We are a consumer brand that sells hobby electronics through shops and online, and we have our products made under contract. We need a foldable camera quadcopter drone for first-time pilots, to go with a hand controller we already sell.

1. Volume: 300,000 a year.
2. It folds by hand with nothing taken off. Folded, with its blades stowed, it fits a retail tray 145 x 95 mm and 53 mm high.
3. Ready to fly, aim for 98 g. Above 125 g we can't use it.
4. It hovers for 0.12 h (7 minutes) on one charge, at about 17 W from a 3.7 V pack. The pack comes out without tools and charges from 5 V by the micro-USB B lead we already pack.
5. Each rotor mounting carries 0.4 N of lift. The arms stay open in flight. A hand may force an arm against its stop with 15 N at the rotor and break nothing.
6. A 720p camera sends live pictures to a phone. It is set by hand anywhere from level to straight down, and never touches a flat floor.
7. It answers our 2.4 GHz controller at 80 m in the open.
8. Blades give way when they hit something. The owner can change them with a small screwdriver.
9. Use is indoors and outdoors, in dry weather only.
10. Factory cost: US$12 at most, without controller and packaging.

The maker is a contract electronics and toy factory. It has a toolroom, board placement, pad printing, ultrasonic welding, presses, injection moulding and assembly lines. Its regular suppliers make castings, turned and headed parts, springs, rubber, foam, cells, small motors and cartons.

# The design

**Two levels of rotors in 53 mm**

The tray sets the layout. Four arms have to lie beside a narrow body, so they either sit end to end or one above the other. End to end, each arm gets about half of 145 mm, and the rotors end up small. I stack them: the rear arms fold forward first, and the front arms fold back above them. The front arms sit 22 mm higher, and that difference stays in flight.

Rotor size decides the flying time. At 116 g each rotor lifts 0.285 N. For a 110 mm disc the ideal power is T^1.5/√(2ρA) = 1.0 W, and at half the diameter it doubles. So I take 110 mm, on centres 180 mm across and 132 mm fore and aft, which leaves 22 mm between neighbouring discs. The blades swing on pivots, so they stow along the arms and also give way in a strike.

**Turning a large rotor with a small motor**

I estimate 3.4 mN·m per rotor in hover. Brushless motors would drive the rotors directly, but each needs its own three-phase controller, and the price aim rules that out. A brushed coreless motor of 8 x 16 mm needs one transistor. It gives 0.64 mN·m per ampere, so driving directly it would take 5.3 A in hover, above the 3 A I allow. Through 5 to 1 at 85 % it takes 3.4/(0.64 x 5 x 0.85) = 1.25 A. At 3 A the rotor gets 8 mN·m.

An upright motor with a spur gear is the obvious arrangement. Can and pinion are 18.8 mm long, and the rotor adds 8.9 mm above the pod. Two such levels with flush undersides take 55 mm, which is too much. So the motor lies in the arm, and its 9-tooth pinion drives a 45-tooth crown gear in the pod. The beam is 11 mm wide and 11.5 mm deep, and six holes over the motor let heat out. Dry use allows them.

The shaft runs in two bronze bushes, 4 mm apart from face to face. Rotor lift pulls the gear's hub against the lower bush, so the crown's teeth are set 0.12 mm low to keep their backlash in flight. A pip on the arm cover, 0.15 mm under the shaft, keeps a blow on the hub from pushing the gears apart.

**Hinges that pull themselves open**

A plain friction hinge depends on a clamped plastic joint, which relaxes. I use a steel coil spring that presses a keyed acetal ring onto ramps in the arm's root. The ramps rise 0.8 mm in 25° and end 7° past each stop, so near each end the arm is drawn onto its stop. At 12 N of spring force that is 12 x 0.8/0.436 = 22 mN·m before friction, against 8 mN·m of rotor reaction.

Each root is a 10.4 mm drum between a seat and a sleeve, with a screw on its axis. The 0.15 mm of end play across the 10 mm sleeve lets the rotor tip about 1.1 mm up or down, which I accept.

The stops carry the hard load. With 15 N at 76 mm, the rear arm pushes its horn, about 13 mm from the hinge, with 88 N. The front arm would push its buttress at 9 mm with 127 N, so the edge of the nose wall shares that load. Both stops bear low, close to a floor.

**Three shells, because there are two hinge levels**

A body in two halves clamps hinges at one seam only. I need two seams. The front hinges close between upper and lower shell, and the rear ones between lower shell and belly cover. The lower shell carries the deck, the battery bay and the nose.

At this volume all the plastic parts are injection moulded. Shells, arms and covers are ABS with walls mostly of 0.9 to 1.2 mm and draft on the deep faces. I shape them so that plain two-plate moulds release them; only the battery tray, with its latch under a closed floor, needs a slide. Hubs are PA6 for their press fit and screws, blades PP because it bends before it breaks, crown gears acetal. Windows in the deck save weight.

Open, the aircraft stands on two legs under the front pods and two feet under the belly. The camera comes nearest the floor part-way through its tilt, when its lower edge is 5 mm above it. Folded, the aircraft tips forward onto the feet of the rear arms, which leaves about 1 mm. The head turns on two trunnions, held by an O-ring on each, and a fin between ribs ends the travel at level and at 90°.

**Battery, leads and boards**

A door in the belly would cut through the part that clamps the rear hinges. The pack therefore slides in at the tail on two rails, onto a 15 A blade plug, and a moulded leaf latches it. A 600 mAh cell would run flat in 0.115 h, even with the 4 g that it saves, so I take one of 750 mAh, 25 x 50 x 8 mm. It lies far aft to balance the camera. The pack board ahead of it carries the micro-USB B socket, a charger that watches the cell's temperature, and a fuse. Peak current is four motors at 3 A plus the electronics, a little over 12 A, under the pack's 15 A fuse.

The flight board sits on the deck above the bay. Two leads from each motor run through the hollow arm and round the hinge boss to a plug. The rear leads then rise behind a wall, clear of the battery. The bought Wi-Fi camera board stands upright behind the front wall. Control has its own radio and a quarter-wave wire aerial.

**Closing it up**

Each arm is built first: bushes, motor, then shaft with gear. The hub is pressed on over a 0.1 mm feeler while the pod is still open, because the shaft's end needs an anvil. Then the cover goes on. The flight board is screwed to the lower shell, which is laid on its back for camera, rear springs, rings and arms, and the belly cover closes them in. Turned upright, it takes grille, front arms, their rings and springs, plugs and button, then the upper shell, screwed from below. Blades and battery come last.

The owner changes blades by undoing two screws in a hub cap. A worn motor means a new arm, because the crown gear lies under the pinion and the hub is pressed on.

**Against the brief**

- Volume: moulded parts and bought motors, cell and camera suit it, but it isn't shown. Mould cavities and assembly time must be worked out for 300,000 a year, which takes 2.4 million blades.
- Folded size: met, at about 128 x 86 mm with the blades stowed and 51 mm high. Tipped forward, as it rests in the tray, it takes a little over 52 of the 53 mm.
- Mass: the 98 g aim is missed. Shells 27.5, arms 42, rotors 7, boards and camera 9.5, pack 28 and screws 2 make about 116 g. That leaves 9 g under the 125 g limit for the leads, the small parts on the boards and the motor fuses, so the limit must be checked with them included. Thinner walls would weaken the stops, so I ask you: may it weigh a little over 116 g, and draw the hover power that follows?
- Hover power: missed on paper. The motors take 5.0 A and the electronics up to 0.4 A, so 5.4 A x 3.7 V = 20 W against about 17 W. The extra mass is part of the cause.
- Hover time: not shown yet, and to be tested in flight. 0.12 h x 5.4 A = 0.65 Ah, from a cell of 0.75 Ah. At 125 g it would take 0.70 Ah. That rests on my torque estimate and the full rated charge, and a cell gives less at 7 C. Its discharge curve must settle whether a larger one is needed.
- Pack and charging: removal met, by a thumb latch. Charging is to be tested: the pack has its own micro-USB B socket and charger, and at 0.27 A a full charge takes about three hours.
- Lift: the mounting meets its 0.4 N, which at 76 mm makes 30 N·mm, or about 1 MPa in the 1.9 mm walls of the arm's neck. The rotor's own lift is to be tested. I expect 0.35 to 0.4 N per rotor at full speed, against 0.285 N in hover, which is a modest reserve for wind.
- Arms staying open: met on torque before friction, 22 against 8 mN·m; to be tested in flight.
- 15 N on an arm: to be tested. I estimate 41 MPa at the root of the rear horn, against a yield of 42 MPa. This is the weakest place in the airframe that I know of, with almost nothing to spare. The horn needs a thicker root, and the front buttress a stress sum of its own, before release.
- Camera: tilt met; floor clearance met when open, with 5 mm, but not assured when folded, where the play in the rear hinges can use up the 1 mm that is left, so the rear arms need longer feet; the live picture is to be tested.
- Control at 80 m: to be tested. The tracks between radio and aerial must be kept short.
- Blades: met; they swing about 118° each way and come off with two screws.
- Dry use: met, with no seals.
- Cost: not costed. Parts, moulds and assembly must be priced against the US$12 before moulds are ordered. Brushed motors, one transistor each, and moulds almost without slides serve it.

Two more limits remain. A blocked rotor is cut off by the controller's program, not by a fuse of its own. If the program fails, the motor overheats in its ABS arm. Protection against that is missed: each motor needs a resettable fuse on the flight board, and tests must find one that passes 3 A peaks but opens on a blocked rotor. And pulling the pack is the only hard disconnect.

The model that follows still lacks the motor fuses, the thicker horn roots and the longer feet on the rear arms. They hold up its release.

design.py (build123d, millimetres) builds the pieces and their assembly, and ends with product, the parts list, where each made piece names the folder of its shop programs. Its other words: bodies: what moves as one, the first standing still; joins: how the copies of a body hold; joints: a tree, each at 0 in the pose drawn; stops: copies that meet at the end of a range; couples: gears, screws, belts and cables; followers: pushed along until they touch; springs: their two ends; cables: drawn only; order: each copy with the way it comes from, and how far; show: about six seconds of the product at work; limbs: a latch, tab or flap that bends as part of its piece; yearly: how many are made in a year; spec: the ratings, loads, sizes and flows of such a product; drives: what moves each axis; tools: tool points with their payload; balances: it walks, flies, swims or balances. Part 1 of 3:

FILE: design.py
"""Folding camera quadcopter: three moulded shells, four folding arms with geared coreless motors, folding blades, a tilting camera and a slide-in battery.

+x is the aircraft's left side, the nose points to -y, and the origin lies on the floor midway between the rotors.
"""

import functools
from collections import namedtuple
from math import acos, atan2, cos, pi, radians, sin, tan

from build123d import *


WALL = 1.1
THIN_WALL = 0.9
RIB = 1.2
DRAFT = 1.0
LEAST_DRAFT = 0.6
PLAY = 0.25  # on the diameter of moulded journals
CRUSH = 0.04  # how far a crush rib or a springy cradle stands into what it holds
KNURL_TIGHT = 0.03  # on the diameter, before the knurl is raised
SIDES = (1, -1)  # left, right

# Tapping screws: thread, pilot hole, clearance hole, well for the head
Screw = namedtuple("Screw", "d pilot clear well")
SMALL = Screw(1.4, 1.1, 1.6, 3.0)
LARGE = Screw(1.7, 1.35, 1.9, 3.7)
SMALL_LENGTH, SHORT_LENGTH, LONG_LENGTH = 4, 5, 6
BOSS_D = 3.4
POST_D = 5.8
POST_RECESS = 0.5

# Arms, in their own frame: origin on the rotor axis at the beam's underside, x outward
ROTOR_X, ROTOR_Y = 90, 66
ARM_W, ARM_H = 11, 11.5
TOP_STEP, NECK_TOP, STRIP_END = -53, 9.5, -51.5
NECK_WALL = 1.9
# gate: the angle at which the leads enter the drum
Arm = namedtuple("Arm", "y z sweep fold hinge gate beam_end neck_z neck_front neck_back plan")
FRONT = Arm(-ROTOR_Y, 29.5, -26, 115, (-76, 5), -45, -56, 2.9, -5.5, 4,
            [(-5, -5.5), (-5, 5.5), (-53, 5.5), (-55.5, 4), (-74, 4), (-77, 1), (-73, -5.5)])
REAR = Arm(ROTOR_Y, 7.5, 28, -113, (-76, 1), 8, -52, 1.6, -1.5, 5.5,
           [(-5, -5.5), (-5, 5.5), (-76, 5.5), (-76, -1.5), (-57, -1.5), (-54, -5.5)])
FRONT_ROOT = [(-68.8, 3.6), (-72, 8), (-80.2, 2.4), (-74.5, -2.8)]  # gussets between a front drum and its neck
POD_R, POD_DRAFT, POD_RING_R, POD_TOP = 9.6, 2.5, 7.8, 12.3
BULGE_X, BULGE_R, BULGE_H = 3.9, 8.6, 5
KEY_W, KEY_H, KEY_X = 4.4, 3.6, 11.45
VENT_D, VENT_X, VENT_Y, VENT_PITCH = 2.4, -18.7, 2.6, 5.8
COVER_SCREWS = [(-11, 6.6), (-11, -6.6)]
BEAM_SCREW, BEAM_SEAT = (-46, 0), 1.2
LEG_SCREW = (9.7, 0)  # on the front arms, against a knock on the leg
COVER_H = 1
LEG_TOP, LEG_TIP = (4, 8, 10.8), (2.9, 5.1, 6.6)  # centre, size along and across the arm
FOOT_D, FOOT_H = 3.6, 3

# Hinge: a drum turns on a post and a boss, between a seat below and a sleeve above
DRUM_D, DRUM_TOP, DRUM_DEPTH, DRUM_EYE = 10.4, 8.6, 3.7, 3.8
GATE_W, GATE_END, GROOVE_H, OUTLET_W, HOOP_H = 2, 8, 1.4, 3.1, 2.6  # the leads' ways into the drum and out of it; the outlet passes their plug, and the wall under it stays a closed hoop
JOURNAL_D, JOURNAL_H, SEAT_H = 7.3, 2.6, 0.2
SLEEVE_D, SLEEVE_BORE, SLEEVE_PLAY = 10, 8, 0.15
# Detent: a coil spring presses the two lobes of a keyed ring on ramps in the drum's top, with 12 N at the stops and 15 N between them
CAM_H = 0.8
LOBES, LOBE_TIP, CAM_RAMP, CAM_LEAD = (90, 270), 10, 25, 7  # degrees; the lead is what is left of the ramp at each stop
DETENT_D, DETENT_T, DETENT_RIM, LOBE_BORE, DETENT_KEY_W, DETENT_KEY_H = 7.7, 0.9, 1, 4.8, 2.4, 3.2
DETENT_KEY_SPAN = SLEEVE_D - 0.4
SPRING_WIRE, SPRING_D, SPRING_COILS, SPRING_FREE, SPRING_FITTED = 0.6, 5.2, 2.5, 6.4, 4.1
DETENT_LIFT = CAM_H * (1 - CAM_LEAD / CAM_RAMP)
DETENT_Z = DRUM_TOP + CAM_H - DETENT_LIFT
SPRING_Z = DETENT_Z + DETENT_T
# An open front arm stops on a buttress and on the edge of the nose's wall, a rear one on a horn of the belly; the folded ones lie against the body
BUTTRESS, NOSE_GAP = (2.6, 4.8, 3), 0.03
REAR_STOP, STOP_RELIEF, FOLD_SPARE = 12, 0.6, 2
HORN = [(-6, -5.4), (2, -5.4), (14.5, 3.2), (14.5, 7.6, 1.5), (0.2, 9.2), (-2, 7.2), (-6, 7.2)]  # along and across the open arm
EAR_PAD, EAR_PAD_Z = [(16, -41.5, 0), (24, -41.5, 1.5), (25, -35, 0), (27.6, -33, 2), (27.6, -25, 3), (16, -21, 0)], 29.5
STOP_H, HORN_ROOT = 2, 17.6  # the stops bear low, on thickened floors
NECK_RIBS = [(-57, 1.6), (-62.8, 2.4)]  # place and thickness

# Rotor drive: an 816 coreless motor lies in the arm and drives a crown gear
MOTOR_D, MOTOR_L, MOTOR_FACE, MOTOR_Z, MOTOR_SHAFT_D = 8, 16, -9.7, 5.7, 1
MOTOR_END_PLAY, SADDLE_PLAY, CRADLE_WRAP = 0.2, 0.1, 0.9  # the wrap is how far the cradles reach past the motor's axis
CRADLES = (VENT_X - VENT_PITCH / 2, VENT_X + VENT_PITCH / 2)
MODULE, PINION_TEETH, CROWN_TEETH, PRESSURE_ANGLE, BACKLASH = 0.3, 9, 45, 20, 0.1
RATIO = CROWN_TEETH / PINION_TEETH
PINION_TIP_R, PINION_ROOT_R = MODULE * (PINION_TEETH / 2 + 1), MODULE * (PINION_TEETH / 2 - 1.25)  # standard teeth, without profile shift
PINION_W, PINION_X = 2.8, -8.7
CROWN_INNER_R, CROWN_OUTER_R = 6.5, 7.5
MESH_ROOM = 0.12  # keeps the backlash when thrust lifts the gear against its bush
MESH_Z = MOTOR_Z - MESH_ROOM
CROWN_INNER_TIP, CROWN_OUTER_TIP, CROWN_ROOT = 1.08, 1.18, 1.8  # below MESH_Z
CROWN_WEB_Z, CROWN_HUB_D = 2.0, 3.6
BUSH_BORE, BUSH_D, BUSH_L = 1.5, 4, 2  # ISO 2795
BUSH_Z, BUSH_PLAY, BUSH_RIBS, BUSH_RIB_D, TUBE_D = (4.4, 10.4), 0.15, 6, 0.8, 6.6
END_FLOAT = 0.1  # of the shaft, between gear and hub
GEAR_TOP = BUSH_Z[0] - END_FLOAT / 2
SHAFT_D, SHAFT_L, SHAFT_Z, SHAFT_CHAMFER = BUSH_BORE - 0.03, 20, 0.4, 0.2
SEAT_D, GEAR_SEAT_TO, HUB_SEAT_FROM = 1.35, 3.8, 12.6  # both seats are thinner than the journal, so that a knurl passes the bushes
GEAR_KNURL, HUB_KNURL = (0.4, 3.4), (13.4, 18.6)
PIP_D, PIP_GAP = 1.4, 0.15  # on the cover, under the shaft's end

# Rotor
HUB_Z = BUSH_Z[1] + BUSH_L + END_FLOAT / 2
HUB_NECK_D, HUB_NECK_H, HUB_W, HUB_PLATE, HUB_GAP, CAP_H = 6.4, 3.2, 7.2, 1.2, 2.6, 1.7
PIVOT_R, PIVOT_D, EYE_D, EYE_H = 7, 3, 6.8, 2.3
CAP_Z = HUB_Z + HUB_NECK_H + HUB_PLATE + HUB_GAP
BLADE_Z = CAP_Z - HUB_GAP / 2
CAP_SINK, CAP_FIELD = 0.8, (9.4, 4.2, 0.4)
BLADE_SWING = 118
ROOT_RIB = (4.8, 11, 1.6, 2.3)  # on the blade's back: from, to, width, top
# distance from the pivot, leading edge, trailing edge, pitch angle, thickness, thickness of the edges
BLADE_ROWS = [(1.9, 2.5, -2.5, 0, 2.1, 1.9), (4.6, 2.8, -2.8, 3, 2.0, 1.6), (8, 5.2, -5.2, 17, 1.5, 1.0), (12, 7.4, -7.6, 23, 1.2, 0.7),
              (15, 7.8, -8.2, 23, 1.1, 0.7), (24, 6.8, -7.0, 22, 1.0, 0.7), (36, 5.4, -5.5, 20, 0.95, 0.7), (48, 4.0, -4.0, 18, 0.9, 0.7)]
CAMBER = 0.045
# arm, side, way of turning seen from above, angle of the hub, angles of its two blades
Rotor = namedtuple("Rotor", "name arm side spin hub blades")
ROTORS = [Rotor("front left", FRONT, 1, -1, -24, (18, 5)), Rotor("front right", FRONT, -1, 1, 50, (-34, -8)),
          Rotor("rear left", REAR, 1, 1, 58, (-15, -34)), Rotor("rear right", REAR, -1, -1, -35, (10, 19))]

# Body. Outlines are the left half, as corners (x, y, radius) from nose to tail
BELLY_Z, SEAM_Z, DECK_UNDER, DECK_Z, RIM_Z = 4.5, 13, 31, 32.2, 40.5
HULL_HALF, TAIL_Y, TAIL_R = 18.1, 41, 7
HULL_FRONT_Y, HULL_LEAN = -41.8, 16.5  # the front wall at the belly, and how it leans forward
NOSE = [(0, -69.5, 80), (25.2, -65.5, 14), (28.6, -42, 40)]
EAR = (30.2, -23.5, 5)
PLAN = [*NOSE, EAR, (HULL_HALF, -14, 8), (HULL_HALF, TAIL_Y, TAIL_R)]
CANOPY_DRAFT, CANOPY_EDGE_R = 5, 2.4
CROWN_Y, CROWN_Z, CROWN_ALONG_R, CROWN_ACROSS_R = -25, 47.2, 340, 120
TRAY_LEAN, TRAY_END = 16, -35
CHIN, CHIN_Z, CHIN_LEAN = [(11, -60.5, 2), (16, -48.3, 0), (16, -46.5, 0)], 26, 12
SHOULDER = [(15.5, 15, 0), (29.5, 22, 1.5), (30.5, 29.5, 3), (25, 39, 2), (15.5, 39, 0)]
SHOULDER_UNDER, SHOULDER_SEAM, ROOF_Z, ROOF_SLOPE, ROOF_EDGE_R, STEP_Y = 6.7, 17.2, 30.4, 39, 0.9, 16.2
GRILLE_END, GRILLE_BACK, SILL_Z, GRILLE_RIBS, GRILLE_PITCH = -54.5, 1.3, 34, 11, 2.4
GRILLE_BARS = [(12.8, 16.4), (15.4, 19.4)]  # foot and head of the slanted bars beside an eye
EYE_X, EYE_Y, EYE_Z, LAMP_D, LAMP_SEAT = 20.2, -61.5, 37, 3, -57
BUTTON_Y, BUTTON_D, BUTTON_FLANGE_Z, BUTTON_TRAVEL = -13.8, 8.2, 44, 0.25
BUTTON_SPARE = 0.4  # over the flange, so that no scatter of sizes holds the switch down
INSET_Y, INSET_L, INSET_W = 7, 23, 4.6
NOSE_SCREW, NOSE_POST_Z = (20.3, -45.5), 34.8
TAIL_SCREW, TAIL_POST_Z = (10, 34), 33.6
BELLY_SCREW = (12.3, -34.2)
BULKHEAD_Y, BULKHEAD_T, BAY_WALL = -36.4, 1.3, 1
BAY_RIBS_Y, RAIL_X, RAIL_FRONT = (-24, -6, 11), 13.4, 10.4
LEAD_SLOT_W, LEAD_SLOT_Y, LEAD_WALL_END = 1, 18, 27.2  # the rear leads rise behind a wall, through a slot in the deck
MIDDLE_WINDOWS, SIDE_WINDOWS, SIDE_WINDOW_X = [(-23, 4), (6, 37.5)], [(-31, -22.5), (-16.5, 16.5), (22.5, 30)], (7, 13)  # in the deck, to save weight
FIN_X, FIN_Y = 11, 25  # the belly's two feet
BELLY_VENTS, VENT_W, DRIVER_D = [(-33.5, 11, 6), (-17, 15, 9), (1, 15, 9), (20, 15, 6)], 1.3, 4.2  # each field: middle, length, count of slots

# Camera
CAMERA_Y, CAMERA_Z, HEAD_W, HEAD_R, HEAD_REACH, HEAD_CORNER, HEAD_WALL = -52, 16, 17.5, 6.2, 9.5, 2.4, 1
LENS_D, PANEL, PANEL_DEPTH = 6.2, (13, 7.6), 0.6
SENSOR, SENSOR_FRONT, SENSOR_BACK = 8, -5.6, -1.6
PRONG_W, PRONG_T, PRONG_Z, CAMERA_PAD, CAMERA_PAD_SQUEEZE = 4, 1.2, 2.2, (6, 3, 2), 0.65
TRUNNION_D, TRUNNION_STEP, TRUNNION_END, HEAD_PIN_X, HEAD_PIN_D = 5.2, 13, 14.9, 6, 1.5
RING_BORE, RING_CORD, RING_X = 3, 1.5, 13.9  # an O-ring on each trunnion holds the tilt by friction
CHEEK_X, CHEEK_RING_H, CHEEK_CAP_D, CHEEK_H = 9, 3.6, 7.6, 7.4
CHEEK_TAB_W, CHEEK_TAB_T, CHEEK_HOOK_H, CHEEK_PLAY = 10, 1.4, 3.2, 0.05
HOOK_GAP, HOOK_RIB_D, HOOK_RIB_Y = 0.2, 0.9, 3.6
TILT_FIN, TILT_RIB = 2.2, 1.8
TILT = 90

# Battery pack
PACK_W, PACK_FRONT, PACK_END, PACK_Z, PACK_SEAM, PACK_TOP, PACK_SKIRT_Z = 29.8, -31, 45.5, 17.3, 23.6, 29.3, 12
PACK_WALL, PACK_CHAMFER = 1, 0.6
PACK_FLOOR, RAIL_Z = PACK_Z + PACK_WALL, PACK_Z - 0.1
LATCH_W, LATCH_ROOT, LATCH_END, LATCH_Z, LATCH_T, LATCH_BARB, LATCH_PLAY = 16, 22, 46.5, 13.4, 1.7, 1.2, 0.25
LATCH_PAD_H, LATCH_SWING = 1.2, 5.5
CELL_SIZE, CELL_Y = (25, 50, 8), 18  # far aft, to balance the camera
PACK_BOARD, PACK_BOARD_Y, PACK_BOARD_Z = (27.5, 14.4, 0.8), -22.5, 19.5
PACK_BOARD_TOP = PACK_BOARD_Z + PACK_BOARD[2]
PACK_PEGS, PACK_PEG_D = [(-11, 5), (7, 5)], 1.8
USB_Y = -1.5
CHARGER_AT, PACK_FUSE_AT = (-9, -2), (2.5, 1)  # from the middle of the pack board
CELL_PADS_X, CELL_PADS_Y = (2.5, -8), 4.8
THERMISTOR_D, THERMISTOR_AT, THERMISTOR_PADS = 2, (7, 25.5), [(9.9, 5.6), (11.4, 5.6)]
POWER_W, POWER_H, POWER_L, BLADE_PITCH = 8, 5, 6.5, 4
PLUG_FRONT, PLUG_BACK, PLUG_LIP, PLUG_PLAY = -36.1, -32.4, 1, 0.05

# Flight board and what stands on it
BOARD_HALF, BOARD_FRONT, BOARD_END, BOARD_T, BOARD_Z = 14, -43.5, 22.5, 0.8, 34.4
BOARD_TOP = BOARD_Z + BOARD_T
BOARD_SCREWS = [(s * 11, y) for y in (-19.5, 19.5) for s in SIDES]
BOARD_HOLE_D, BOARD_CORNER, BOARD_REST = 1.7, 1.5, (9, -36)
MOTOR_SOCKETS = [(10.7, -28), (-10.7, -28), (10.7, -11), (-10.7, -11)]
CAMERA_SOCKET, LAMP_SOCKET = (6.6, -40), (-6.6, -40)
LEAD_PITCH, SOCKET_D, SOCKET_H, PLUG_TOP = 1.25, 3.7, 4.7, 5.7  # Molex PicoBlade
MOTOR_PITCH, MOTOR_SOCKET_D = 1.5, 4.4  # Molex Pico-SPOX
POWER_PIN_Y, POWER_HOLE_D = -33.8, 1.4
AERIAL_AT, AERIAL_HOLE_D = (6.5, 20), 0.8
BAROMETER_AT = (9, 3)
SWITCH_H, PLUNGER_D = 5, 2.5
WIFI_SIZE, WIFI_Z = (28, 24, 0.8), 20.5  # upright on the bulkhead
LEAD_D, MOTOR_LEAD_D = 0.8, 0.9  # AWG 28 and 26
CELL_PAD, PAD_CORNER = (22, 46, 1), 1  # leaves the cell 1 mm to swell
FOAM_D, FOAM_WINDOW, FOAM_T, FOAM_SQUEEZE, FOAM_TUBE_D = 9.6, 3.5, 3, 0.9, 6.2


def slope(angle):
    return tan(radians(angle))


def polar(r, angle, about=(0, 0)):
    return (about[0] + r * cos(radians(angle)), about[1] + r * sin(radians(angle)))


def whole(half):
    """The corners of a symmetric outline, from those of its left half."""
    return [*half, *((-x, y, r) for x, y, r in reversed(half) if x)]


def both(solid):
    """A feature of the left side, and its mirror image on the right."""
    return [solid, solid.mirror(Plane.YZ)]


def outline(corners, z=0, inset=0):
    """The face at height z inside corners (x, y, radius), taken anticlockwise and moved in by inset."""
    points = [Vector(c[0], c[1], z) for c in corners]
    turns = []
    for k, corner in enumerate(corners):
        come, go = (points[k] - points[k - 1]).normalized(), (points[(k + 1) % len(points)] - points[k]).normalized()
        turn = atan2(come.cross(go).Z, come.dot(go))
        inward = Vector(-come.Y - go.Y, come.X + go.X).normalized()
        tip, way = points[k] + inward * (inset / cos(turn / 2)), 1 if turn > 0 else -1
        r = max(corner[2] - way * inset, 0.3) if corner[2:] and corner[2] else 0
        run = r * tan(abs(turn) / 2)
        turns.append((tip - come * run, tip + inward * (way * r * (1 / cos(turn / 2) - 1)), tip + go * run, r))
    edges = []
    for k, (start, middle, end, r) in enumerate(turns):
        edges += [Edge.make_three_point_arc(start, middle, end)] if r else []
        edges.append(Edge.make_line(end, turns[(k + 1) % len(turns)][0]))
    return Face(Wire(edges))


def between(*faces):
    return Solid.make_loft([f.outer_wire() for f in faces], ruled=True)


def prism(corners, z0, z1, draft=0, inset=0):
    """An outline drawn from z0 to z1, narrowing by the draft on its way."""
    return between(outline(corners, z0, inset), outline(corners, z1, inset + abs(z1 - z0) * slope(draft)))


def block(x0, x1, y0, y1, z0, z1, draft=0, r=0):
    return prism([(x0, y0, r), (x1, y0, r), (x1, y1, r), (x0, y1, r)], z0, z1, draft)


def peg(d, z0, z1, at=(0, 0), draft=0):
    """A round boss or core pin of diameter d at z0, narrowing by the draft toward z1."""
    plane, height = Plane((*at, z0), z_dir=(0, 0, z1 - z0)), abs(z1 - z0)
    return Solid.make_cone(d / 2, d / 2 - height * slope(draft), height, plane) if draft else Solid.make_cylinder(d / 2, height, plane)


def rod(d, start, end, draft=0):
    way = Vector(end) - Vector(start)
    return peg(d, 0, way.length, draft=draft).moved(Plane(start, z_dir=way).location)


def across_x(profile, x0, x1):
    """A profile of points (y, z), drawn from x0 to x1."""
    return Solid.extrude(Face(Wire.make_polygon([(x0, y, z) for y, z in profile])), (x1 - x0, 0, 0))


def across_y(profile, y0, y1):
    """A profile of points (x, z), drawn from y0 to y1."""
    return Solid.extrude(Face(Wire.make_polygon([(x, y0, z) for x, z in profile])), (0, y1 - y0, 0))


def along_y(solid):
    """A feature that was drawn along z, laid so that its z points to the nose and its y up."""
    return solid.rotate(Axis.X, 90)


def lead_in(d, z, way, at=(0, 0), size=0.3):
    """The chamfer at the mouth of a bore of diameter d that runs from z up (1) or down (-1)."""
    return peg(d + 2 * size + 0.2, z - way * 0.1, z + way * (size + 0.1), at, 45)


def screw_well(at, top, under):
    """The holes in a post that a boss lands in: its recess, the screw's hole, and the well for the head."""
    land = top - POST_RECESS
    return [peg(BOSS_D + 0.15, land, top + 0.1, at, -8), peg(LARGE.clear, land - WALL - 0.1, land + 0.1, at), peg(LARGE.well, land - WALL, under - 1, at, -DRAFT)]


def pilot(screw, z0, z1, at):
    return peg(screw.pilot + 0.04, z0, z1, at, LEAST_DRAFT)


def arm_place(arm, side):
    return Location((side * ROTOR_X, arm.y, arm.z), (0, 0, 90 + side * (arm.sweep - 90)))


def on_arm(arm, side, x, y, z):
    """Where a point of the left arm's frame lies on that side of the aircraft."""
    return tuple((arm_place(arm, side) * Pos(x, side * y, z)).position)


def from_hinge(arm, along, across, turn=0):
    """A place in plan, measured from the left hinge along and across the arm, which is open or turned by so many degrees."""
    angle = arm.sweep + turn
    return polar(across, angle + 90, polar(along, angle, on_arm(arm, 1, *arm.hinge, 0)))


def neck_face(arm, y, along, turn=0, gap=0):
    """A place on the lower edge of a side face of the neck, or a gap away from it."""
    return from_hinge(arm, along, y + (1 if y > 0 else -1) * (gap - arm.neck_z * slope(DRAFT)) - arm.hinge[1], turn)


def seat_top(arm):
    return arm.z + arm.neck_z


def post_top(arm):
    return seat_top(arm) - SEAT_H + JOURNAL_H


def hinge_post(arm):
    """The seat that an arm's drum stands on, and the journal that it turns on."""
    at, foot = from_hinge(arm, 0, 0), seat_top(arm) - SEAT_H
    post = peg(JOURNAL_D, foot, post_top(arm), at, LEAST_DRAFT)
    return post.chamfer(0.3, None, post.edges().sort_by(Axis.Z)[-1:]).fuse(peg(DRUM_D, foot, seat_top(arm), at))


def hinge_boss(arm, root, cored_to):
    """The boss that comes down through the drum onto its post. The sleeve round it keeps the drum down and keys the detent ring; crossed ribs seat the spring."""
    land, rim, seat = post_top(arm) - POST_RECESS, arm.z + DRUM_TOP + SLEEVE_PLAY, arm.z + SPRING_Z + SPRING_FITTED
    slot, reach = (DETENT_KEY_W + PLAY) / 2, (SLEEVE_D + SLEEVE_BORE) / 4
    boss = peg(BOSS_D, land, root, draft=-LEAST_DRAFT)
    sleeve = peg(SLEEVE_D, rim, root, draft=-LEAST_DRAFT).cut(peg(SLEEVE_BORE, rim, root, draft=LEAST_DRAFT), block(-slot, slot, -SLEEVE_D, SLEEVE_D, rim, seat - 0.5, LEAST_DRAFT))
    ribs = [block(-reach, reach, -THIN_WALL / 2, THIN_WALL / 2, seat, root, -LEAST_DRAFT).rotate(Axis.Z, turn) for turn in (0, 90)]
    boss = boss.chamfer(0.25, None, boss.edges().sort_by(Axis.Z)[:1]).fuse(sleeve, *ribs)
    return boss.cut(pilot(LARGE, land, cored_to, (0, 0))).moved(Location(from_hinge(arm, 0, 0), arm.sweep))


def cam_lobe(middle, z):
    """A lobe that hangs down to z, about the z axis: a level tip with a helical ramp on each side."""
    steps = [(-LOBE_TIP / 2 - CAM_RAMP, CAM_H), (-LOBE_TIP / 2, 0), (LOBE_TIP / 2, 0), (LOBE_TIP / 2 + CAM_RAMP, CAM_H)]
    corners = lambda rise: ((1, z + rise), (SLEEVE_D, z + rise), (SLEEVE_D, z + CAM_H + 0.3), (1, z + CAM_H + 0.3))
    return between(*(Face(Wire.make_polygon([(*polar(r, middle + angle), height) for r, height in corners(rise)])) for angle, rise in steps))


def crown(sink=0):
    """All that lies under the top of the canopy, lowered by sink: a shallow arch, swept on a long curve from nose to tail."""
    half, top = 36, CROWN_Z - sink
    drop = half**2 / (2 * CROWN_ACROSS_R)
    left, right = (half, CROWN_Y, top - drop), (-half, CROWN_Y, top - drop)
    section = Wire([Edge.make_bezier(left, (0, CROWN_Y, top + drop), right), *Wire.make_polygon([right, (-half, CROWN_Y, 10), (half, CROWN_Y, 10), left], close=False).edges()])
    axis = Axis((0, CROWN_Y, CROWN_Z - CROWN_ALONG_R), (1, 0, 0))
    return Solid.revolve(Face(section).rotate(axis, -18), 30, axis)


@functools.cache
def canopy(inset=0):
    """The body of the upper shell; with an inset, the room under it."""
    below = 2 * bool(inset)
    with BuildPart() as body:
        add(prism(whole(PLAN), DECK_Z - below, CROWN_Z + 2, CANOPY_DRAFT, inset - below * slope(CANOPY_DRAFT)))
        add(crown(inset), mode=Mode.INTERSECT)
        fillet(body.faces().sort_by(lambda f: f.center().Z)[-1].edges(), CANOPY_EDGE_R - inset)
    return body.part.solid()


def canopy_opening(rim=RIM_Z):
    """Where the canopy's skirt is left away: over the nose and the front hinges."""
    half = [(40, -80, 0), (40, -8, 0), *((*neck_face(FRONT, FRONT.neck_back, along, FRONT.fold + FOLD_SPARE), 0) for along in (20, 4))]
    return prism(whole(half), DECK_Z - 3, rim, DRAFT, -3.2 * slope(DRAFT))


def hull_front(z):
    return HULL_FRONT_Y - (z - BELLY_Z) * slope(HULL_LEAN)


def hull_section(z, inset=0):
    half = [(HULL_HALF, hull_front(z), 2), (HULL_HALF, TAIL_Y, TAIL_R)]
    return outline(whole(half), z, inset + (DECK_Z - z) * slope(LEAST_DRAFT))


def hull(z0, z1, inset=0):
    return between(hull_section(z0, inset), hull_section(z1, inset))


def tray_section(z, inset=0):
    return outline(whole([*NOSE, (*EAR[:2], 0)]), z, inset + (RIM_Z - DECK_Z) * slope(CANOPY_DRAFT) + (RIM_Z - z) * slope(TRAY_LEAN))


def tray(z0, z1, inset=0):
    """The flared underside of the nose."""
    return between(tray_section(z0, inset), tray_section(z1, inset))


def chin_pocket(inset, top):
    floor = CHIN_Z + inset
    return prism(whole([*CHIN[:2], (CHIN[2][0], -43, 0)]), floor, top, -CHIN_LEAN, inset * (1 - slope(CHIN_LEAN)))


def front_pocket(inset, bottom):
    """The well between the hull's front wall and the bulkhead, which the camera's leads pass."""
    return (hull(bottom, DECK_Z + 0.5, inset) & block(-30, 30, -60, BULKHEAD_Y - BULKHEAD_T, SEAM_Z - 2, DECK_Z + 1, -LEAST_DRAFT)).solid()


def grille_opening():
    return block(-40, 40, -80, GRILLE_END, SILL_Z, RIM_Z + 1, -DRAFT)


def belly_step():
    """What the belly cover's rim leaves to the lower shell, ahead of the rear hinges."""
    return block(-40, 40, -70, STEP_Y + 0.1, SEAM_Z, SHOULDER_SEAM + 1, -2)


def belly_ear_room(wall):
    return prism(shoulder_plan(13), SHOULDER_SEAM + 1, SHOULDER_UNDER + wall, DRAFT, SHOULDER_INSET + wall - 0.02)


def roof(sink=0):
    """All that lies under the sloping roof of the left rear hinge."""
    height = lambda x: ROOF_Z - sink - (x - HULL_HALF) * slope(ROOF_SLOPE)
    return across_y([(10, 0), (35, 0), (35, height(35)), (HULL_HALF - 1, height(HULL_HALF - 1)), (10, height(HULL_HALF - 1))], 10, 45)


def shoulder_plan(inner=SHOULDER[0][0]):
    return [*SHOULDER, (inner, SHOULDER[-1][1], 0), (inner, SHOULDER[0][1], 0)] if inner < SHOULDER[0][0] else SHOULDER


def shoulder():
    """The housing over the left rear hinge, with the edges of its roof rounded."""
    with BuildPart() as housing:
        add(prism(SHOULDER, DECK_UNDER, SHOULDER_SEAM, DRAFT))
        add(roof(), mode=Mode.INTERSECT)
        top = housing.faces().filter_by(lambda f: 0.5 < f.normal_at().Z < 0.9)[0]
        fillet(top.edges().filter_by(lambda e: e.center().X > HULL_HALF), ROOF_EDGE_R)
    return housing.part.solid()


def rear_window(z0, z1):
    """The opening that the left rear arm swings in. Its back edge is relieved, so that the open arm bears on the tip of the horn."""
    folded = [neck_face(REAR, REAR.neck_front, along, REAR.fold - FOLD_SPARE) for along in (0, 20)]
    stop = [neck_face(REAR, REAR.neck_back, along, gap=gap) for along, gap in ((20, 0), (REAR_STOP, 0), (0, STOP_RELIEF))]
    return prism([*folded, (50, 20), *stop], z0, z1, -DRAFT)


def horn(z0, z1, draft=DRAFT, inset=0):
    return prism([(*from_hinge(REAR, *corner[:2]), *corner[2:]) for corner in HORN], z0, z1, draft, inset)


def front_window(z0, z1):
    """The opening behind the nose's left wall, whose edge shares a hard push on the open arm with the buttress."""
    return prism([*(neck_face(FRONT, FRONT.neck_front, along, gap=NOSE_GAP) for along in (-2, 20)), (45, -20), (15, -20)], z0, z1, -DRAFT)


def buttress():
    """The open front arm bears on it with the corner of its crank, 9 mm from the hinge."""
    root, corner = (Vector(on_arm(FRONT, 1, *point, -FRONT.z)) for point in FRONT.plan[-2:])
    (w, l, h), face = BUTTRESS, -FRONT.neck_z * slope(DRAFT)
    return block(0.1, 0.1 + w, face, face + l, DECK_Z, DECK_Z + h, LEAST_DRAFT).moved(Plane(corner, x_dir=root - corner, z_dir=(0, 0, 1)).location)


def plug_pocket(grow=0):
    """The room for the battery plug; it widens upward."""
    play = PLUG_PLAY + grow
    return block(-POWER_W / 2 - play, POWER_W / 2 + play, PLUG_FRONT - play, PLUG_BACK + play, POWER_Z - POWER_H / 2 - grow, DECK_Z + 1, -LEAST_DRAFT)


def lead_slot():
    """The slot for the left rear leads, flared at the top."""
    x0 = PACK_W / 2 + 0.1 + RIB
    x1 = x0 + LEAD_SLOT_W
    return across_y([(x0, PACK_TOP - 1), (x1, PACK_TOP - 1), (x1, DECK_Z + 0.1), (x0 - 0.8, DECK_Z + 0.1), (x0, DECK_UNDER)], LEAD_SLOT_Y, LEAD_WALL_END + WALL)


def arm_rest():
    """A rib on the roof of the left rear hinge, which the folded front arm's cover lies against with its inner ear."""
    x, y = from_hinge(FRONT, COVER_SCREWS[0][0] - FRONT.hinge[0], COVER_SCREWS[0][1] - FRONT.hinge[1], FRONT.fold)
    return block(HULL_HALF - 1.5, x - BOSS_D / 2 - 0.1, y - 1, y + 1, FRONT.z - 3.5, DECK_UNDER, DRAFT)


def camera_slots():
    """The slots in the front wall, for the tabs of the cheeks and for the camera's flat cable."""
    top = cheek_edge(WALL, 1)[1]
    x0, x1 = CHEEK_X - CHEEK_PLAY, CHEEK_X + CHEEK_TAB_T + CHEEK_PLAY
    return [block(*span, -49, -42, top, 0, -LEAST_DRAFT) for span in ((x0, x1), (-3.5, 3.5), (-x1, -x0))]


def cheek_edge(depth, way, grow=0):
    """A place (y, z) on the upper (1) or lower (-1) edge of a cheek's tab, so deep behind the face of the front wall."""
    return polar(way * (CHEEK_TAB_W / 2 + grow), HULL_LEAN + 90, polar(WALL_DISTANCE + depth, HULL_LEAN, (CAMERA_Y, CAMERA_Z)))


def latch_notch(z):
    """The way of the battery's latch through the belly's tail."""
    return block(-LATCH_W / 2 - 0.3, LATCH_W / 2 + 0.3, TAIL_Y - 3, TAIL_Y + 3, z, SHOULDER_SEAM + 1, -DRAFT)


SHOULDER_INSET = (DECK_UNDER - SHOULDER_SEAM) * slope(DRAFT)
REAR_SEAT = seat_top(REAR) - SEAT_H
DECK_POSTS = [(from_hinge(FRONT, 0, 0), post_top(FRONT)), (NOSE_SCREW, NOSE_POST_Z), (TAIL_SCREW, TAIL_POST_Z)]
BELLY_POSTS = [(from_hinge(REAR, 0, 0), post_top(REAR)), (BELLY_SCREW, SHOULDER_SEAM)]
WALL_DISTANCE = (hull_front(CAMERA_Z) - CAMERA_Y) * cos(radians(HULL_LEAN)) + (DECK_Z - CAMERA_Z) * slope(LEAST_DRAFT)  # from the camera's axis


def inset_outline():
    x, front, back = INSET_W / 2, INSET_Y - INSET_L / 2, INSET_Y + INSET_L / 2
    return [(x, front, 1.6), (x, back, 1.6), (-x, back, 1.6), (-x, front, 1.6)]


@functools.cache
def make_upper_shell():
    with BuildPart() as shell:
        add(canopy())
        add(canopy(THIN_WALL), mode=Mode.SUBTRACT)
        add(canopy_opening(), mode=Mode.SUBTRACT)
        # bosses for the hinges and for the screws at nose and tail, the tube that closes the barometer's foam, and the seat of the button
        add(both((hinge_boss(FRONT, CROWN_Z, RIM_Z + 2.5) & canopy(0.1)).solid()))
        for at, top, cored in ((NOSE_SCREW, NOSE_POST_Z, 8.6), (TAIL_SCREW, TAIL_POST_Z, 7)):
            land = top - POST_RECESS
            add(both((peg(BOSS_D, land, CROWN_Z, at, -LEAST_DRAFT).cut(pilot(LARGE, land, land + cored, at)) & crown(WALL / 2)).solid()))
        foam = BOARD_TOP + FOAM_T - FOAM_SQUEEZE
        add(peg(FOAM_TUBE_D, foam, CROWN_Z, BAROMETER_AT, -LEAST_DRAFT).cut(peg(FOAM_TUBE_D - 2 * THIN_WALL, foam, CROWN_Z, BAROMETER_AT, LEAST_DRAFT)) & crown(WALL / 2))
        add(peg(BUTTON_D + 2.6, BUTTON_FLANGE_Z + BUTTON_SPARE, CROWN_Z, (0, BUTTON_Y), -DRAFT) & crown(WALL / 2))
        add(peg(BUTTON_D + 0.4, BUTTON_FLANGE_Z - 1, CROWN_Z + 1, (0, BUTTON_Y)), mode=Mode.SUBTRACT)
        add(prism(inset_outline(), RIM_Z, CROWN_Z + 1, inset=-0.06), mode=Mode.SUBTRACT)
    return shell.part


@functools.cache
def make_lower_shell():
    bay = HULL_HALF - (DECK_Z - SEAM_Z) * slope(LEAST_DRAFT) - BAY_WALL
    guide = PACK_W / 2 + 0.15
    with BuildPart() as shell:
        add(hull(SEAM_Z, DECK_Z))
        add(prism(whole(CHIN), CHIN_Z, DECK_UNDER + 0.5, -CHIN_LEAN))
        add(tray(DECK_UNDER, RIM_Z) & block(-40, 40, -80, TRAY_END, 0, 50))
        add(prism(whole(PLAN), DECK_Z, DECK_UNDER) & block(-40, 40, TRAY_END - 0.5, -13, 0, 50))
        add(both(shoulder()))
        add(both(arm_rest()))
        add(both(prism(EAR_PAD, DECK_UNDER + 0.3, EAR_PAD_Z, 10)))
        # the nose is hollowed from above, with openings for the grille and the front arms
        add(tray(DECK_Z, RIM_Z + 1, WALL + 0.1), mode=Mode.SUBTRACT)
        add(both(front_window(DECK_Z, RIM_Z + 1)), mode=Mode.SUBTRACT)
        add(grille_opening(), mode=Mode.SUBTRACT)
        add(chin_pocket(WALL, DECK_Z + 0.5), mode=Mode.SUBTRACT)
        add(front_pocket(WALL, SEAM_Z - 1), mode=Mode.SUBTRACT)
        # the battery bay and the rear hinges are hollowed from below
        add(prism(whole([(bay, BULKHEAD_Y, 0), (bay, TAIL_Y - 1.2, TAIL_R - 1.2)]), SEAM_Z - 1, DECK_UNDER, LEAST_DRAFT), mode=Mode.SUBTRACT)
        add(block(-bay + 0.15, bay - 0.15, BULKHEAD_Y - 2, BULKHEAD_Y + 1, SEAM_Z - 1, PACK_Z, DRAFT), mode=Mode.SUBTRACT)
        add(block(-guide, guide, 30, 50, PACK_TOP + 0.25, SEAM_Z, -LEAST_DRAFT), mode=Mode.SUBTRACT)
        add(block(-40, 40, STEP_Y, 50, SHOULDER_SEAM, SEAM_Z - 1, -2), mode=Mode.SUBTRACT)
        add(both((prism(shoulder_plan(13), SHOULDER_SEAM - 1, DECK_UNDER, LEAST_DRAFT, WALL + 0.15) & roof(1.3)).solid()), mode=Mode.SUBTRACT)
        add(both((hinge_boss(REAR, DECK_UNDER, ROOF_Z - 6.5) & roof(0.6)).solid()))
        # guides for the battery, and bosses for the belly cover
        for y in BAY_RIBS_Y:
            add(both(block(guide, bay + 0.5, y - 0.6, y + 0.6, DECK_UNDER + 0.3, PACK_Z + 3, LEAST_DRAFT)))
        add(both(block(5.5, 6.5, -28, TAIL_Y - 0.5, DECK_UNDER + 0.3, PACK_TOP + 0.25)))
        land = SHOULDER_SEAM - POST_RECESS
        add(both(peg(BOSS_D, land, DECK_UNDER + 0.3, BELLY_SCREW, -LEAST_DRAFT)))
        add(both(block(BELLY_SCREW[0] - 0.6, BELLY_SCREW[0] + 0.6, BULKHEAD_Y - 0.5, BELLY_SCREW[1], DECK_UNDER + 0.3, PACK_Z, LEAST_DRAFT)))
        add(both(pilot(LARGE, land, land + LONG_LENGTH, BELLY_SCREW)), mode=Mode.SUBTRACT)
        # a wall that keeps the rear leads from the battery, and a pocket whose lips take the pull on the battery plug
        for reach, end in ((guide - 0.05 + RIB, LEAD_WALL_END), (bay + 0.6, STEP_Y + RIB)):
            add(both(block(guide - 0.05, reach, STEP_Y, end, DECK_UNDER, PACK_Z + 0.2, LEAST_DRAFT)))
        add(block(-POWER_W / 2 - RIB, POWER_W / 2 + RIB, BULKHEAD_Y - 0.5, PACK_FRONT - 0.1, DECK_UNDER, POWER_Z - POWER_H / 2, LEAST_DRAFT))
        add(plug_pocket(), mode=Mode.SUBTRACT)
        add(block(PLUG_LIP - POWER_W / 2, POWER_W / 2 - PLUG_LIP, PLUG_BACK - 1, PACK_FRONT + 6, POWER_Z - POWER_H, DECK_Z + 0.1, LEAST_DRAFT), mode=Mode.SUBTRACT)
        add(block(-POWER_W / 2, POWER_W / 2, PLUG_FRONT, PLUG_BACK, DECK_Z - 0.7, DECK_Z + 0.1, -35), mode=Mode.SUBTRACT)
        # posts, stops, bosses and a locating lip on the deck
        add(both(hinge_post(FRONT)))
        add(both(buttress()))
        add(both(peg(POST_D - 0.4, DECK_Z, NOSE_POST_Z, NOSE_SCREW)))
        add(both(peg(POST_D, DECK_Z, TAIL_POST_Z, TAIL_SCREW)))
        for at, top in DECK_POSTS:
            add([cut for hole in screw_well(at, top, EAR_PAD_Z) for cut in both(hole)], mode=Mode.SUBTRACT)
        add([peg(BOSS_D, DECK_Z, BOARD_Z, at, DRAFT) for at in BOARD_SCREWS])
        add([pilot(SMALL, BOARD_Z, DECK_UNDER - 0.1, at) for at in BOARD_SCREWS], mode=Mode.SUBTRACT)
        add(both(peg(2.4, DECK_Z, BOARD_Z, BOARD_REST, DRAFT)))
        lip = HULL_HALF - THIN_WALL - 0.1
        add(both(block(lip - THIN_WALL, lip, -8, 14, DECK_Z, DECK_Z + 1.2, CANOPY_DRAFT)))
        # the rear plugs go through the side windows, and their leads through a slit into the slots; ways for the camera
        add(both(lead_slot()), mode=Mode.SUBTRACT)
        add(both(block(SIDE_WINDOW_X[1] - 1, guide + RIB, LEAD_WALL_END, LEAD_WALL_END + WALL, DECK_UNDER - 0.1, DECK_Z + 0.1)), mode=Mode.SUBTRACT)
        add(camera_slots(), mode=Mode.SUBTRACT)
        add([block(-5, 5, *span, DECK_UNDER - 0.1, DECK_Z + 0.1, r=1.5) for span in MIDDLE_WINDOWS], mode=Mode.SUBTRACT)
        add([cut for span in SIDE_WINDOWS for cut in both(block(*SIDE_WINDOW_X, *span, DECK_UNDER - 0.1, DECK_Z + 0.1, r=1.5))], mode=Mode.SUBTRACT)
    return shell.part


@functools.cache
def make_belly_cover():
    floor, hinge = BELLY_Z + THIN_WALL, from_hinge(REAR, 0, 0)
    with BuildPart() as cover:
        add(between(hull_section(BELLY_Z, 0.4), hull_section(BELLY_Z + 0.5), hull_section(SHOULDER_SEAM)))
        add(both(prism(SHOULDER, SHOULDER_SEAM, SHOULDER_UNDER, DRAFT, SHOULDER_INSET)))
        add(belly_step(), mode=Mode.SUBTRACT)
        add(both(belly_ear_room(THIN_WALL)), mode=Mode.SUBTRACT)
        # the thick floors of the rear hinges with their horns; above a horn the wall is drafted the other way
        back = SHOULDER[-1][1]
        add(both(horn(REAR_SEAT + STOP_H, SHOULDER_UNDER).cut(block(0, hinge[0] + 3, 0, back - 1, REAR_SEAT, SHOULDER_SEAM, -DRAFT))))
        add(both(block(HORN_ROOT, HORN_ROOT + 9, back - 1, back - 0.1, REAR_SEAT + STOP_H - 0.2, SHOULDER_SEAM, DRAFT)))
        add(hull(floor, SHOULDER_SEAM + 1, THIN_WALL), mode=Mode.SUBTRACT)
        add(both(rear_window(REAR_SEAT, SHOULDER_SEAM + 1)), mode=Mode.SUBTRACT)
        # the rear hinges' posts, and the wells of the front screws
        add(both(hinge_post(REAR)))
        add(both(peg(POST_D + 0.4, BELLY_Z + 0.5, SHOULDER_SEAM, BELLY_SCREW, DRAFT)))
        for at, top in BELLY_POSTS:
            add([cut for hole in screw_well(at, top, BELLY_Z) for cut in both(hole)], mode=Mode.SUBTRACT)
        # ribs that locate the cover, and two rails; they carry the battery, whose latch catches behind the notch in the tail
        for y in BAY_RIBS_Y:
            rib = block(RAIL_X, HULL_HALF - 1.25, y - RIB / 2, y + RIB / 2, BELLY_Z + 0.5, RAIL_Z, LEAST_DRAFT)
            add(both(rib.chamfer(PACK_CHAMFER, None, rib.edges().group_by(Axis.Z)[-1].sort_by(Axis.Y)[-1:])))
            add(both(block(HULL_HALF - 2, HULL_HALF - 0.9, y - 0.55, y + 0.55, BELLY_Z + 0.7, SEAM_Z - 0.2, LEAST_DRAFT)))
        add(both(block(RAIL_X, RAIL_X + RIB, RAIL_FRONT, TAIL_Y - 1.5, BELLY_Z + 0.5, RAIL_Z, LEAST_DRAFT)))
        add(both((block(RAIL_X + 0.5, HULL_HALF - 1.5, back - 1.8, TAIL_Y, BELLY_Z + 0.5, RAIL_Z, LEAST_DRAFT) & hull(BELLY_Z, RAIL_Z, THIN_WALL / 2)).solid()))
        add(latch_notch(LATCH_Z - 0.1), mode=Mode.SUBTRACT)
        # crush pads that clamp the camera's cheeks in their slots
        pad = [cheek_edge(depth, -1, -CRUSH) for depth in (1.3, 0.3)]
        add(both(across_x([*pad, (pad[1][0] + 0.4, SEAM_Z - 1), (pad[0][0], SEAM_Z - 1.6)], CHEEK_X + 0.2, CHEEK_X + CHEEK_TAB_T - 0.2)))
        # feet, vents, and holes for the driver under the tail screws
        add(both(between(outline([(FIN_X + dx, FIN_Y + dy, 0.5) for dx, dy in ((-1, -5), (1, -5), (1, 5), (-1, 5))], BELLY_Z + 0.3),
                         outline([(FIN_X + dx, FIN_Y + dy, 0.5) for dx, dy in ((-0.7, -3), (0.7, -3), (0.7, 3), (-0.7, 3))], 0))))
        with BuildSketch(Plane.XY.offset(BELLY_Z)):
            for y, length, count in BELLY_VENTS:
                with Locations((0, y)), GridLocations(2 * VENT_W, 0, count, 1):
                    SlotOverall(length, VENT_W, rotation=90)
            with Locations(*((side * TAIL_SCREW[0], TAIL_SCREW[1]) for side in SIDES)):
                Circle(DRIVER_D / 2)
        extrude(amount=WALL, mode=Mode.SUBTRACT)
    return cover.part


def lamp_bore(front):
    return rod(LAMP_D + 0.16, (EYE_X, LAMP_SEAT, EYE_Z), (EYE_X, front, EYE_Z), LEAST_DRAFT)


def grille_zone(z0, z1, half=40):
    return block(-half, half, -80, GRILLE_END - 0.05, z0, z1)


@functools.cache
def make_nose_grille():
    back, top, bottom = GRILLE_BACK, RIM_Z - 0.1, SILL_Z + 0.1
    with BuildPart() as grille:
        add(tray(DECK_Z, top, back))
        add(between(tray_section(top, back), tray_section(top + 1.1, back + 0.5)) & grille_zone(top, RIM_Z + 2, 13))
        # ribs across the middle, and two slanted bars and a cheek round each eye
        face = tray(bottom, top, 0.3)
        for k in range(GRILLE_RIBS):
            x = (k - (GRILLE_RIBS - 1) / 2) * GRILLE_PITCH
            add(face & across_y([(x * 0.9 - 0.55, bottom - 1), (x * 0.9 + 0.55, bottom - 1), (x + 0.55, top + 1), (x - 0.55, top + 1)], -75, -50))
        for foot, head in GRILLE_BARS:
            add(both((face & across_y([(foot - RIB / 2, bottom - 1), (foot + RIB / 2, bottom - 1), (head + RIB / 2, top + 1), (head - RIB / 2, top + 1)], -75, -50)).solid()))
        add(both((face & block(15, 30, GRILLE_END - 1.6, GRILLE_END + 2, 0, 50)).solid()))
        add(tray(DECK_Z - 1, RIM_Z + 2, back + WALL), mode=Mode.SUBTRACT)
        add(grille_zone(0, 50), mode=Mode.INTERSECT)
        front, seat, middle = (EYE_X, EYE_Y, EYE_Z), (EYE_X, LAMP_SEAT, EYE_Z), tray(DECK_Z - 1, RIM_Z + 2, back + WALL / 2)
        add(both(rod(LAMP_D + 2.2, seat, front, 2).cut(middle).solid()))
        add(both((rod(LAMP_D + 2.5, (EYE_X, EYE_Y - 3, EYE_Z), seat, 2) & middle).solid()))
        add(both(lamp_bore(EYE_Y - 4)), mode=Mode.SUBTRACT)
        add(both(rod(LAMP_D + 1.2, (EYE_X, LAMP_SEAT, EYE_Z), (EYE_X, GRILLE_END + 1, EYE_Z), -DRAFT)), mode=Mode.SUBTRACT)
    return grille.part


@functools.cache
def make_power_button():
    plunger = BOARD_TOP + SWITCH_H
    with BuildPart() as button:
        add(peg(BUTTON_D, BUTTON_FLANGE_Z, CROWN_Z + 1, (0, BUTTON_Y)) & crown())
        add(peg(BUTTON_D + 2, BUTTON_FLANGE_Z, BUTTON_FLANGE_Z - THIN_WALL, (0, BUTTON_Y)))
        # a stem that sits loosely on the switch's plunger
        add(peg(5.1, BUTTON_FLANGE_Z - THIN_WALL, plunger - 1.2, (0, BUTTON_Y), DRAFT))
        add(peg(PLUNGER_D + PLAY, plunger - 1.2, plunger, (0, BUTTON_Y)), mode=Mode.SUBTRACT)
        add(peg(1.7, plunger, BUTTON_FLANGE_Z + 1.2, (0, BUTTON_Y), DRAFT), mode=Mode.SUBTRACT)
    return button.part


@functools.cache
def make_top_inset():
    with BuildPart() as inset:
        add(prism(inset_outline(), RIM_Z, CROWN_Z + 1) & crown())
        add(prism(inset_outline(), RIM_Z, CROWN_Z + 1, inset=-1.2) & crown(THIN_WALL + 0.02))  # a flange to cement
        add(crown(THIN_WALL + WALL + 0.02), mode=Mode.SUBTRACT)
    return inset.part


def arm_profile(arm, sink=0, under=0):
    """The side view of beam and neck, drawn across the arm."""
    return across_y([(-90, arm.neck_z - under), (arm.beam_end - 4, arm.neck_z - under), (arm.beam_end, -under), (0, -under), (0, ARM_H - sink),
                     (TOP_STEP + sink / 3, ARM_H - sink), (TOP_STEP - 2.5 + sink / 3, NECK_TOP - sink), (-90, NECK_TOP - sink)], -12, 12)


def drum_bore(arm, wall):
    return peg(DRUM_D - (DRUM_D - JOURNAL_D - PLAY) * wall / WALL, arm.neck_z, arm.neck_z + DRUM_DEPTH + WALL - wall, arm.hinge, LEAST_DRAFT)


def lead_way(x0, x1, z0, z1, fall=0):
    """A groove along x for two leads side by side, open below. Its rounded top lies at z1 at the start, and lower by fall at the end."""
    ends = [[(x, way * (GATE_W / 2 - (z - z0) * slope(DRAFT)), z) for way, z in ((-1, z0), (1, z0), (1, top), (-1, top))] for x, top in ((x0, z1), (x1, z1 - fall))]
    groove = between(*(Face(Wire.make_polygon(end)) for end in ends))
    return groove.fillet(0.7, groove.edges().filter_by(lambda e: abs(e.center().X - (x0 + x1) / 2) < 0.1 and e.center().Z > z0 + 0.1))

def arm_room(arm, wall):
    """The hollows of beam, neck, pod and drum, and the gate between neck and drum, inside a wall of that thickness; the others are thicker in proportion."""
    share = wall / WALL
    beam, neck = ((prism(arm.plan, 0, ARM_H, DRAFT, w) & arm_profile(arm, w, 1)).solid() for w in (wall * 0.95, NECK_WALL * share))
    neck = neck.cut(peg(DRUM_D + (2 * GATE_END - DRUM_D) * share, 0, ARM_H, arm.hinge, -DRAFT)).solids().sort_by(SortBy.VOLUME)[-1]
    gate = lead_way(3.4, GATE_END + 0.8, arm.neck_z, arm.neck_z + DRUM_DEPTH, DRUM_DEPTH - GROOVE_H).moved(Location(arm.hinge, arm.gate))
    return [(beam & block(arm.beam_end, 0, -20, 20, -1, 20, DRAFT)).solid(), neck, drum_bore(arm, wall), gate,
            peg(2 * (POD_R - wall * 0.9), 0, ARM_H - 0.2 - wall, draft=POD_DRAFT), peg(2 * (POD_RING_R - wall), 0, POD_TOP - wall, draft=DRAFT),
            peg(2 * (BULGE_R - wall * 0.9), 0, BULGE_H - wall, (BULGE_X, 0), DRAFT)]


def outlet_angle(arm):
    """Between the two inboard notches of the detent, where no lobe runs."""
    return 180 - arm.fold / 2


def outlet(arm):
    return block(0, DRUM_D, -OUTLET_W / 2, OUTLET_W / 2, arm.neck_z + HOOP_H, NECK_TOP, -DRAFT).moved(Location(arm.hinge, outlet_angle(arm)))


def cam_notches(arm):
    """A notch lies just past each end of a lobe's travel, so that the lobe stays on its ramp and draws the arm onto the stop."""
    lead, room = CAM_LEAD if arm.fold > 0 else -CAM_LEAD, peg(SLEEVE_BORE, 0, NECK_TOP)
    return [(cam_lobe(lobe + turn, DRUM_TOP - CAM_H) & room).solid().moved(Location(arm.hinge)) for lobe in LOBES for turn in (lead, -arm.fold - lead)]


def neck_rib(x, t):
    """Ties the walls of a rear neck together; the leads pass in its groove."""
    rib = block(x - t / 2, x + t / 2, REAR.neck_front + 1, REAR.neck_back - 1, NECK_TOP - 1, REAR.neck_z, LEAST_DRAFT)
    return rib.cut(lead_way(x - 2, x + 2, REAR.neck_z, REAR.neck_z + GROOVE_H).translate((0, (REAR.neck_front + REAR.neck_back) / 2, 0)))


def motor_room(x, play):
    return rod(MOTOR_D + 2 * play, (x - 2, 0, MOTOR_Z), (x + 2, 0, MOTOR_Z))


def cradle(x):
    """A rib that grips the motor past its axis, with a lead-in below; the beam's walls are its spring."""
    half, throat = ARM_W / 2 - 0.7, MOTOR_Z - CRADLE_WRAP
    mouth = across_x([(side * y, z) for side, y, z in ((1, MOTOR_D / 2 - 0.3, throat + 0.3), (-1, MOTOR_D / 2 - 0.3, throat + 0.3), (-1, half, throat - 2), (1, half, throat - 2))], x - 2, x + 2)
    return block(x - RIB / 2, x + RIB / 2, -half, half, ARM_H - WALL / 2, throat - 2, LEAST_DRAFT).cut(motor_room(x, -CRUSH), mouth)


def key_notch():
    return block(POD_R, 14, -KEY_W / 2, KEY_W / 2, 0, KEY_H, 2)


def arm_body(arm):
    ceiling = ARM_H - WALL / 2
    with BuildPart() as body:
        add(prism(arm.plan, 0, ARM_H, DRAFT))
        fillet(body.edges().group_by(Axis.Z)[-1].filter_by(Axis.X), 0.8)
        add(arm_profile(arm), mode=Mode.INTERSECT)
        add(peg(DRUM_D, arm.neck_z, DRUM_TOP, arm.hinge, LEAST_DRAFT))
        if arm is FRONT:
            add(prism(FRONT_ROOT, arm.neck_z, DRUM_TOP, DRAFT))
        # the pod, with its top ring, the bulge and two ribs at its tip, and the bosses of the cover's screws
        add(peg(2 * POD_R, 0, ARM_H - 0.2, draft=POD_DRAFT))
        add(peg(2 * POD_RING_R, ARM_H - 1, POD_TOP, draft=10))
        add(peg(2 * BULGE_R, 0, BULGE_H, (BULGE_X, 0), DRAFT))
        add([peg(2, BULGE_H - 0.5, 10, polar(POD_R - 0.4, s * 20), 2) for s in SIDES])
        add([peg(BOSS_D, 0, 6.5, at, DRAFT) for at in COVER_SCREWS])
        add([peg(1.6, 6, 10, (x, y * 0.85), 2) for x, y in COVER_SCREWS])
        add(arm_room(arm, WALL), mode=Mode.SUBTRACT)
        add(key_notch(), mode=Mode.SUBTRACT)
        if arm is REAR:
            add([neck_rib(*rib) for rib in NECK_RIBS])  # behind the horn and at the step
        else:
            add(peg(BOSS_D - 0.2, 0, BULGE_H - 0.5, LEG_SCREW, -LEAST_DRAFT))
            add(peg(BOSS_D - 0.2, 0, ceiling - 0.4, LEG_SCREW, -LEAST_DRAFT) & peg(2 * POD_R - WALL, 0, ARM_H, draft=POD_DRAFT))
            add(pilot(SMALL, 0, SMALL_LENGTH - 0.4, LEG_SCREW), mode=Mode.SUBTRACT)
        with Locations((VENT_X, 0, ARM_H - 1)), GridLocations(VENT_PITCH, 2 * VENT_Y, 3, 2):
            Cylinder(VENT_D / 2, 3, mode=Mode.SUBTRACT)
        # the shaft tube with two bush seats, which grip by crush ribs only
        add(peg(TUBE_D, BUSH_Z[0] + 0.2, POD_TOP - 0.5, draft=-LEAST_DRAFT))
        ribs = [peg(BUSH_RIB_D, 0, POD_TOP + 1, polar((BUSH_D + BUSH_RIB_D) / 2 - CRUSH, 360 * k / BUSH_RIBS)) for k in range(BUSH_RIBS)]
        add([peg(BUSH_D + BUSH_PLAY, z, z + BUSH_L).cut(*ribs) for z in BUSH_Z], mode=Mode.SUBTRACT)
        add(peg(BUSH_D - 1, BUSH_Z[0] + BUSH_L, BUSH_Z[1], draft=DRAFT), mode=Mode.SUBTRACT)
        add([lead_in(BUSH_D - 2 * CRUSH, BUSH_Z[0] + 0.2, 1), lead_in(BUSH_D - 2 * CRUSH, POD_TOP, -1)], mode=Mode.SUBTRACT)
        # the motor's cradles, its end stops with their lead-ins, and the boss of the third screw
        add([cradle(x) for x in CRADLES])
        for face, way in ((MOTOR_FACE + MOTOR_END_PLAY, 1), (MOTOR_FACE - MOTOR_L - MOTOR_END_PLAY, -1)):
            add(across_y([(face + way * x, z) for x, z in ((0, ceiling), (0, MOTOR_Z + 3), (0.4, MOTOR_Z + 2.3), (RIB, MOTOR_Z + 2.3), (RIB, ceiling))], -4.7, 4.7))
        add(peg(BOSS_D - 0.2, BEAM_SEAT + COVER_H, ceiling, BEAM_SCREW, -LEAST_DRAFT))
        add(pilot(SMALL, BEAM_SEAT + COVER_H, BEAM_SEAT + SMALL_LENGTH + 1, BEAM_SCREW), mode=Mode.SUBTRACT)
        add([pilot(SMALL, 0, SMALL_LENGTH, at) for at in COVER_SCREWS], mode=Mode.SUBTRACT)
        # the drum's top, sunk for the sleeve, with the eye for the boss, the ramps of the detent and the leads' outlet
        add(peg(SLEEVE_D + 0.6, DRUM_TOP, NECK_TOP + 1, arm.hinge, -DRAFT), mode=Mode.SUBTRACT)
        add(peg(DRUM_EYE, arm.neck_z, DRUM_TOP + 0.1, arm.hinge), mode=Mode.SUBTRACT)
        add([*cam_notches(arm), outlet(arm)], mode=Mode.SUBTRACT)
    return body.part


@functools.cache
def make_front_left_arm():
    return arm_body(FRONT)


def make_front_right_arm():
    return mirror(make_front_left_arm(), Plane.XZ)


@functools.cache
def make_rear_left_arm():
    return arm_body(REAR)


def make_rear_right_arm():
    return mirror(make_rear_left_arm(), Plane.XZ)


@functools.cache
def make_detent_ring():
    """Each of its two keys stands over a lobe."""
    with BuildPart() as ring:
        add([cam_lobe(angle, -CAM_H) for angle in LOBES])
        add(peg(DETENT_D, -CAM_H, DETENT_T), mode=Mode.INTERSECT)
        add(peg(LOBE_BORE, -CAM_H, DETENT_T), mode=Mode.SUBTRACT)
        add(peg(DETENT_D, 0, DETENT_T + DETENT_RIM))
        # keys with pointed tops, which find the sleeve's slots while the spring is still slack
        half = DETENT_KEY_W / 2
        add(across_y([(-half, 0), (half, 0), (half, DETENT_KEY_H - 0.8), (half - 0.7, DETENT_KEY_H), (0.7 - half, DETENT_KEY_H), (-half, DETENT_KEY_H - 0.8)], -SLEEVE_D, SLEEVE_D)
            & peg(DETENT_KEY_SPAN, 0, DETENT_KEY_H, draft=DRAFT))
        add(peg(SPRING_D + 0.5, DETENT_T, DETENT_KEY_H, draft=-DRAFT), mode=Mode.SUBTRACT)
        add(peg(DRUM_EYE, -CAM_H, DETENT_T), mode=Mode.SUBTRACT)
    return ring.part


def make_detent_spring():
    with BuildPart() as spring:
        with BuildSketch():
            Circle(SPRING_D / 2)
            Circle(SPRING_D / 2 - SPRING_WIRE, mode=Mode.SUBTRACT)
        extrude(amount=SPRING_FITTED)
    return spring.part


def leg(z0, z1, inset=0):
    """The oval front leg between two heights; with an inset, its core."""
    sections = []
    for z in (z0, z1):
        share = (-COVER_H - z) / (FRONT.z - COVER_H)
        x, along, across = (a + (b - a) * share for a, b in zip(LEG_TOP, LEG_TIP))
        x0, x1, y, r = x - along / 2, x + along / 2, across / 2, along * 0.44
        sections.append(outline([(x0, -y, r), (x1, -y, r), (x1, y, r), (x0, y, r)], z, inset))
    return between(*sections)
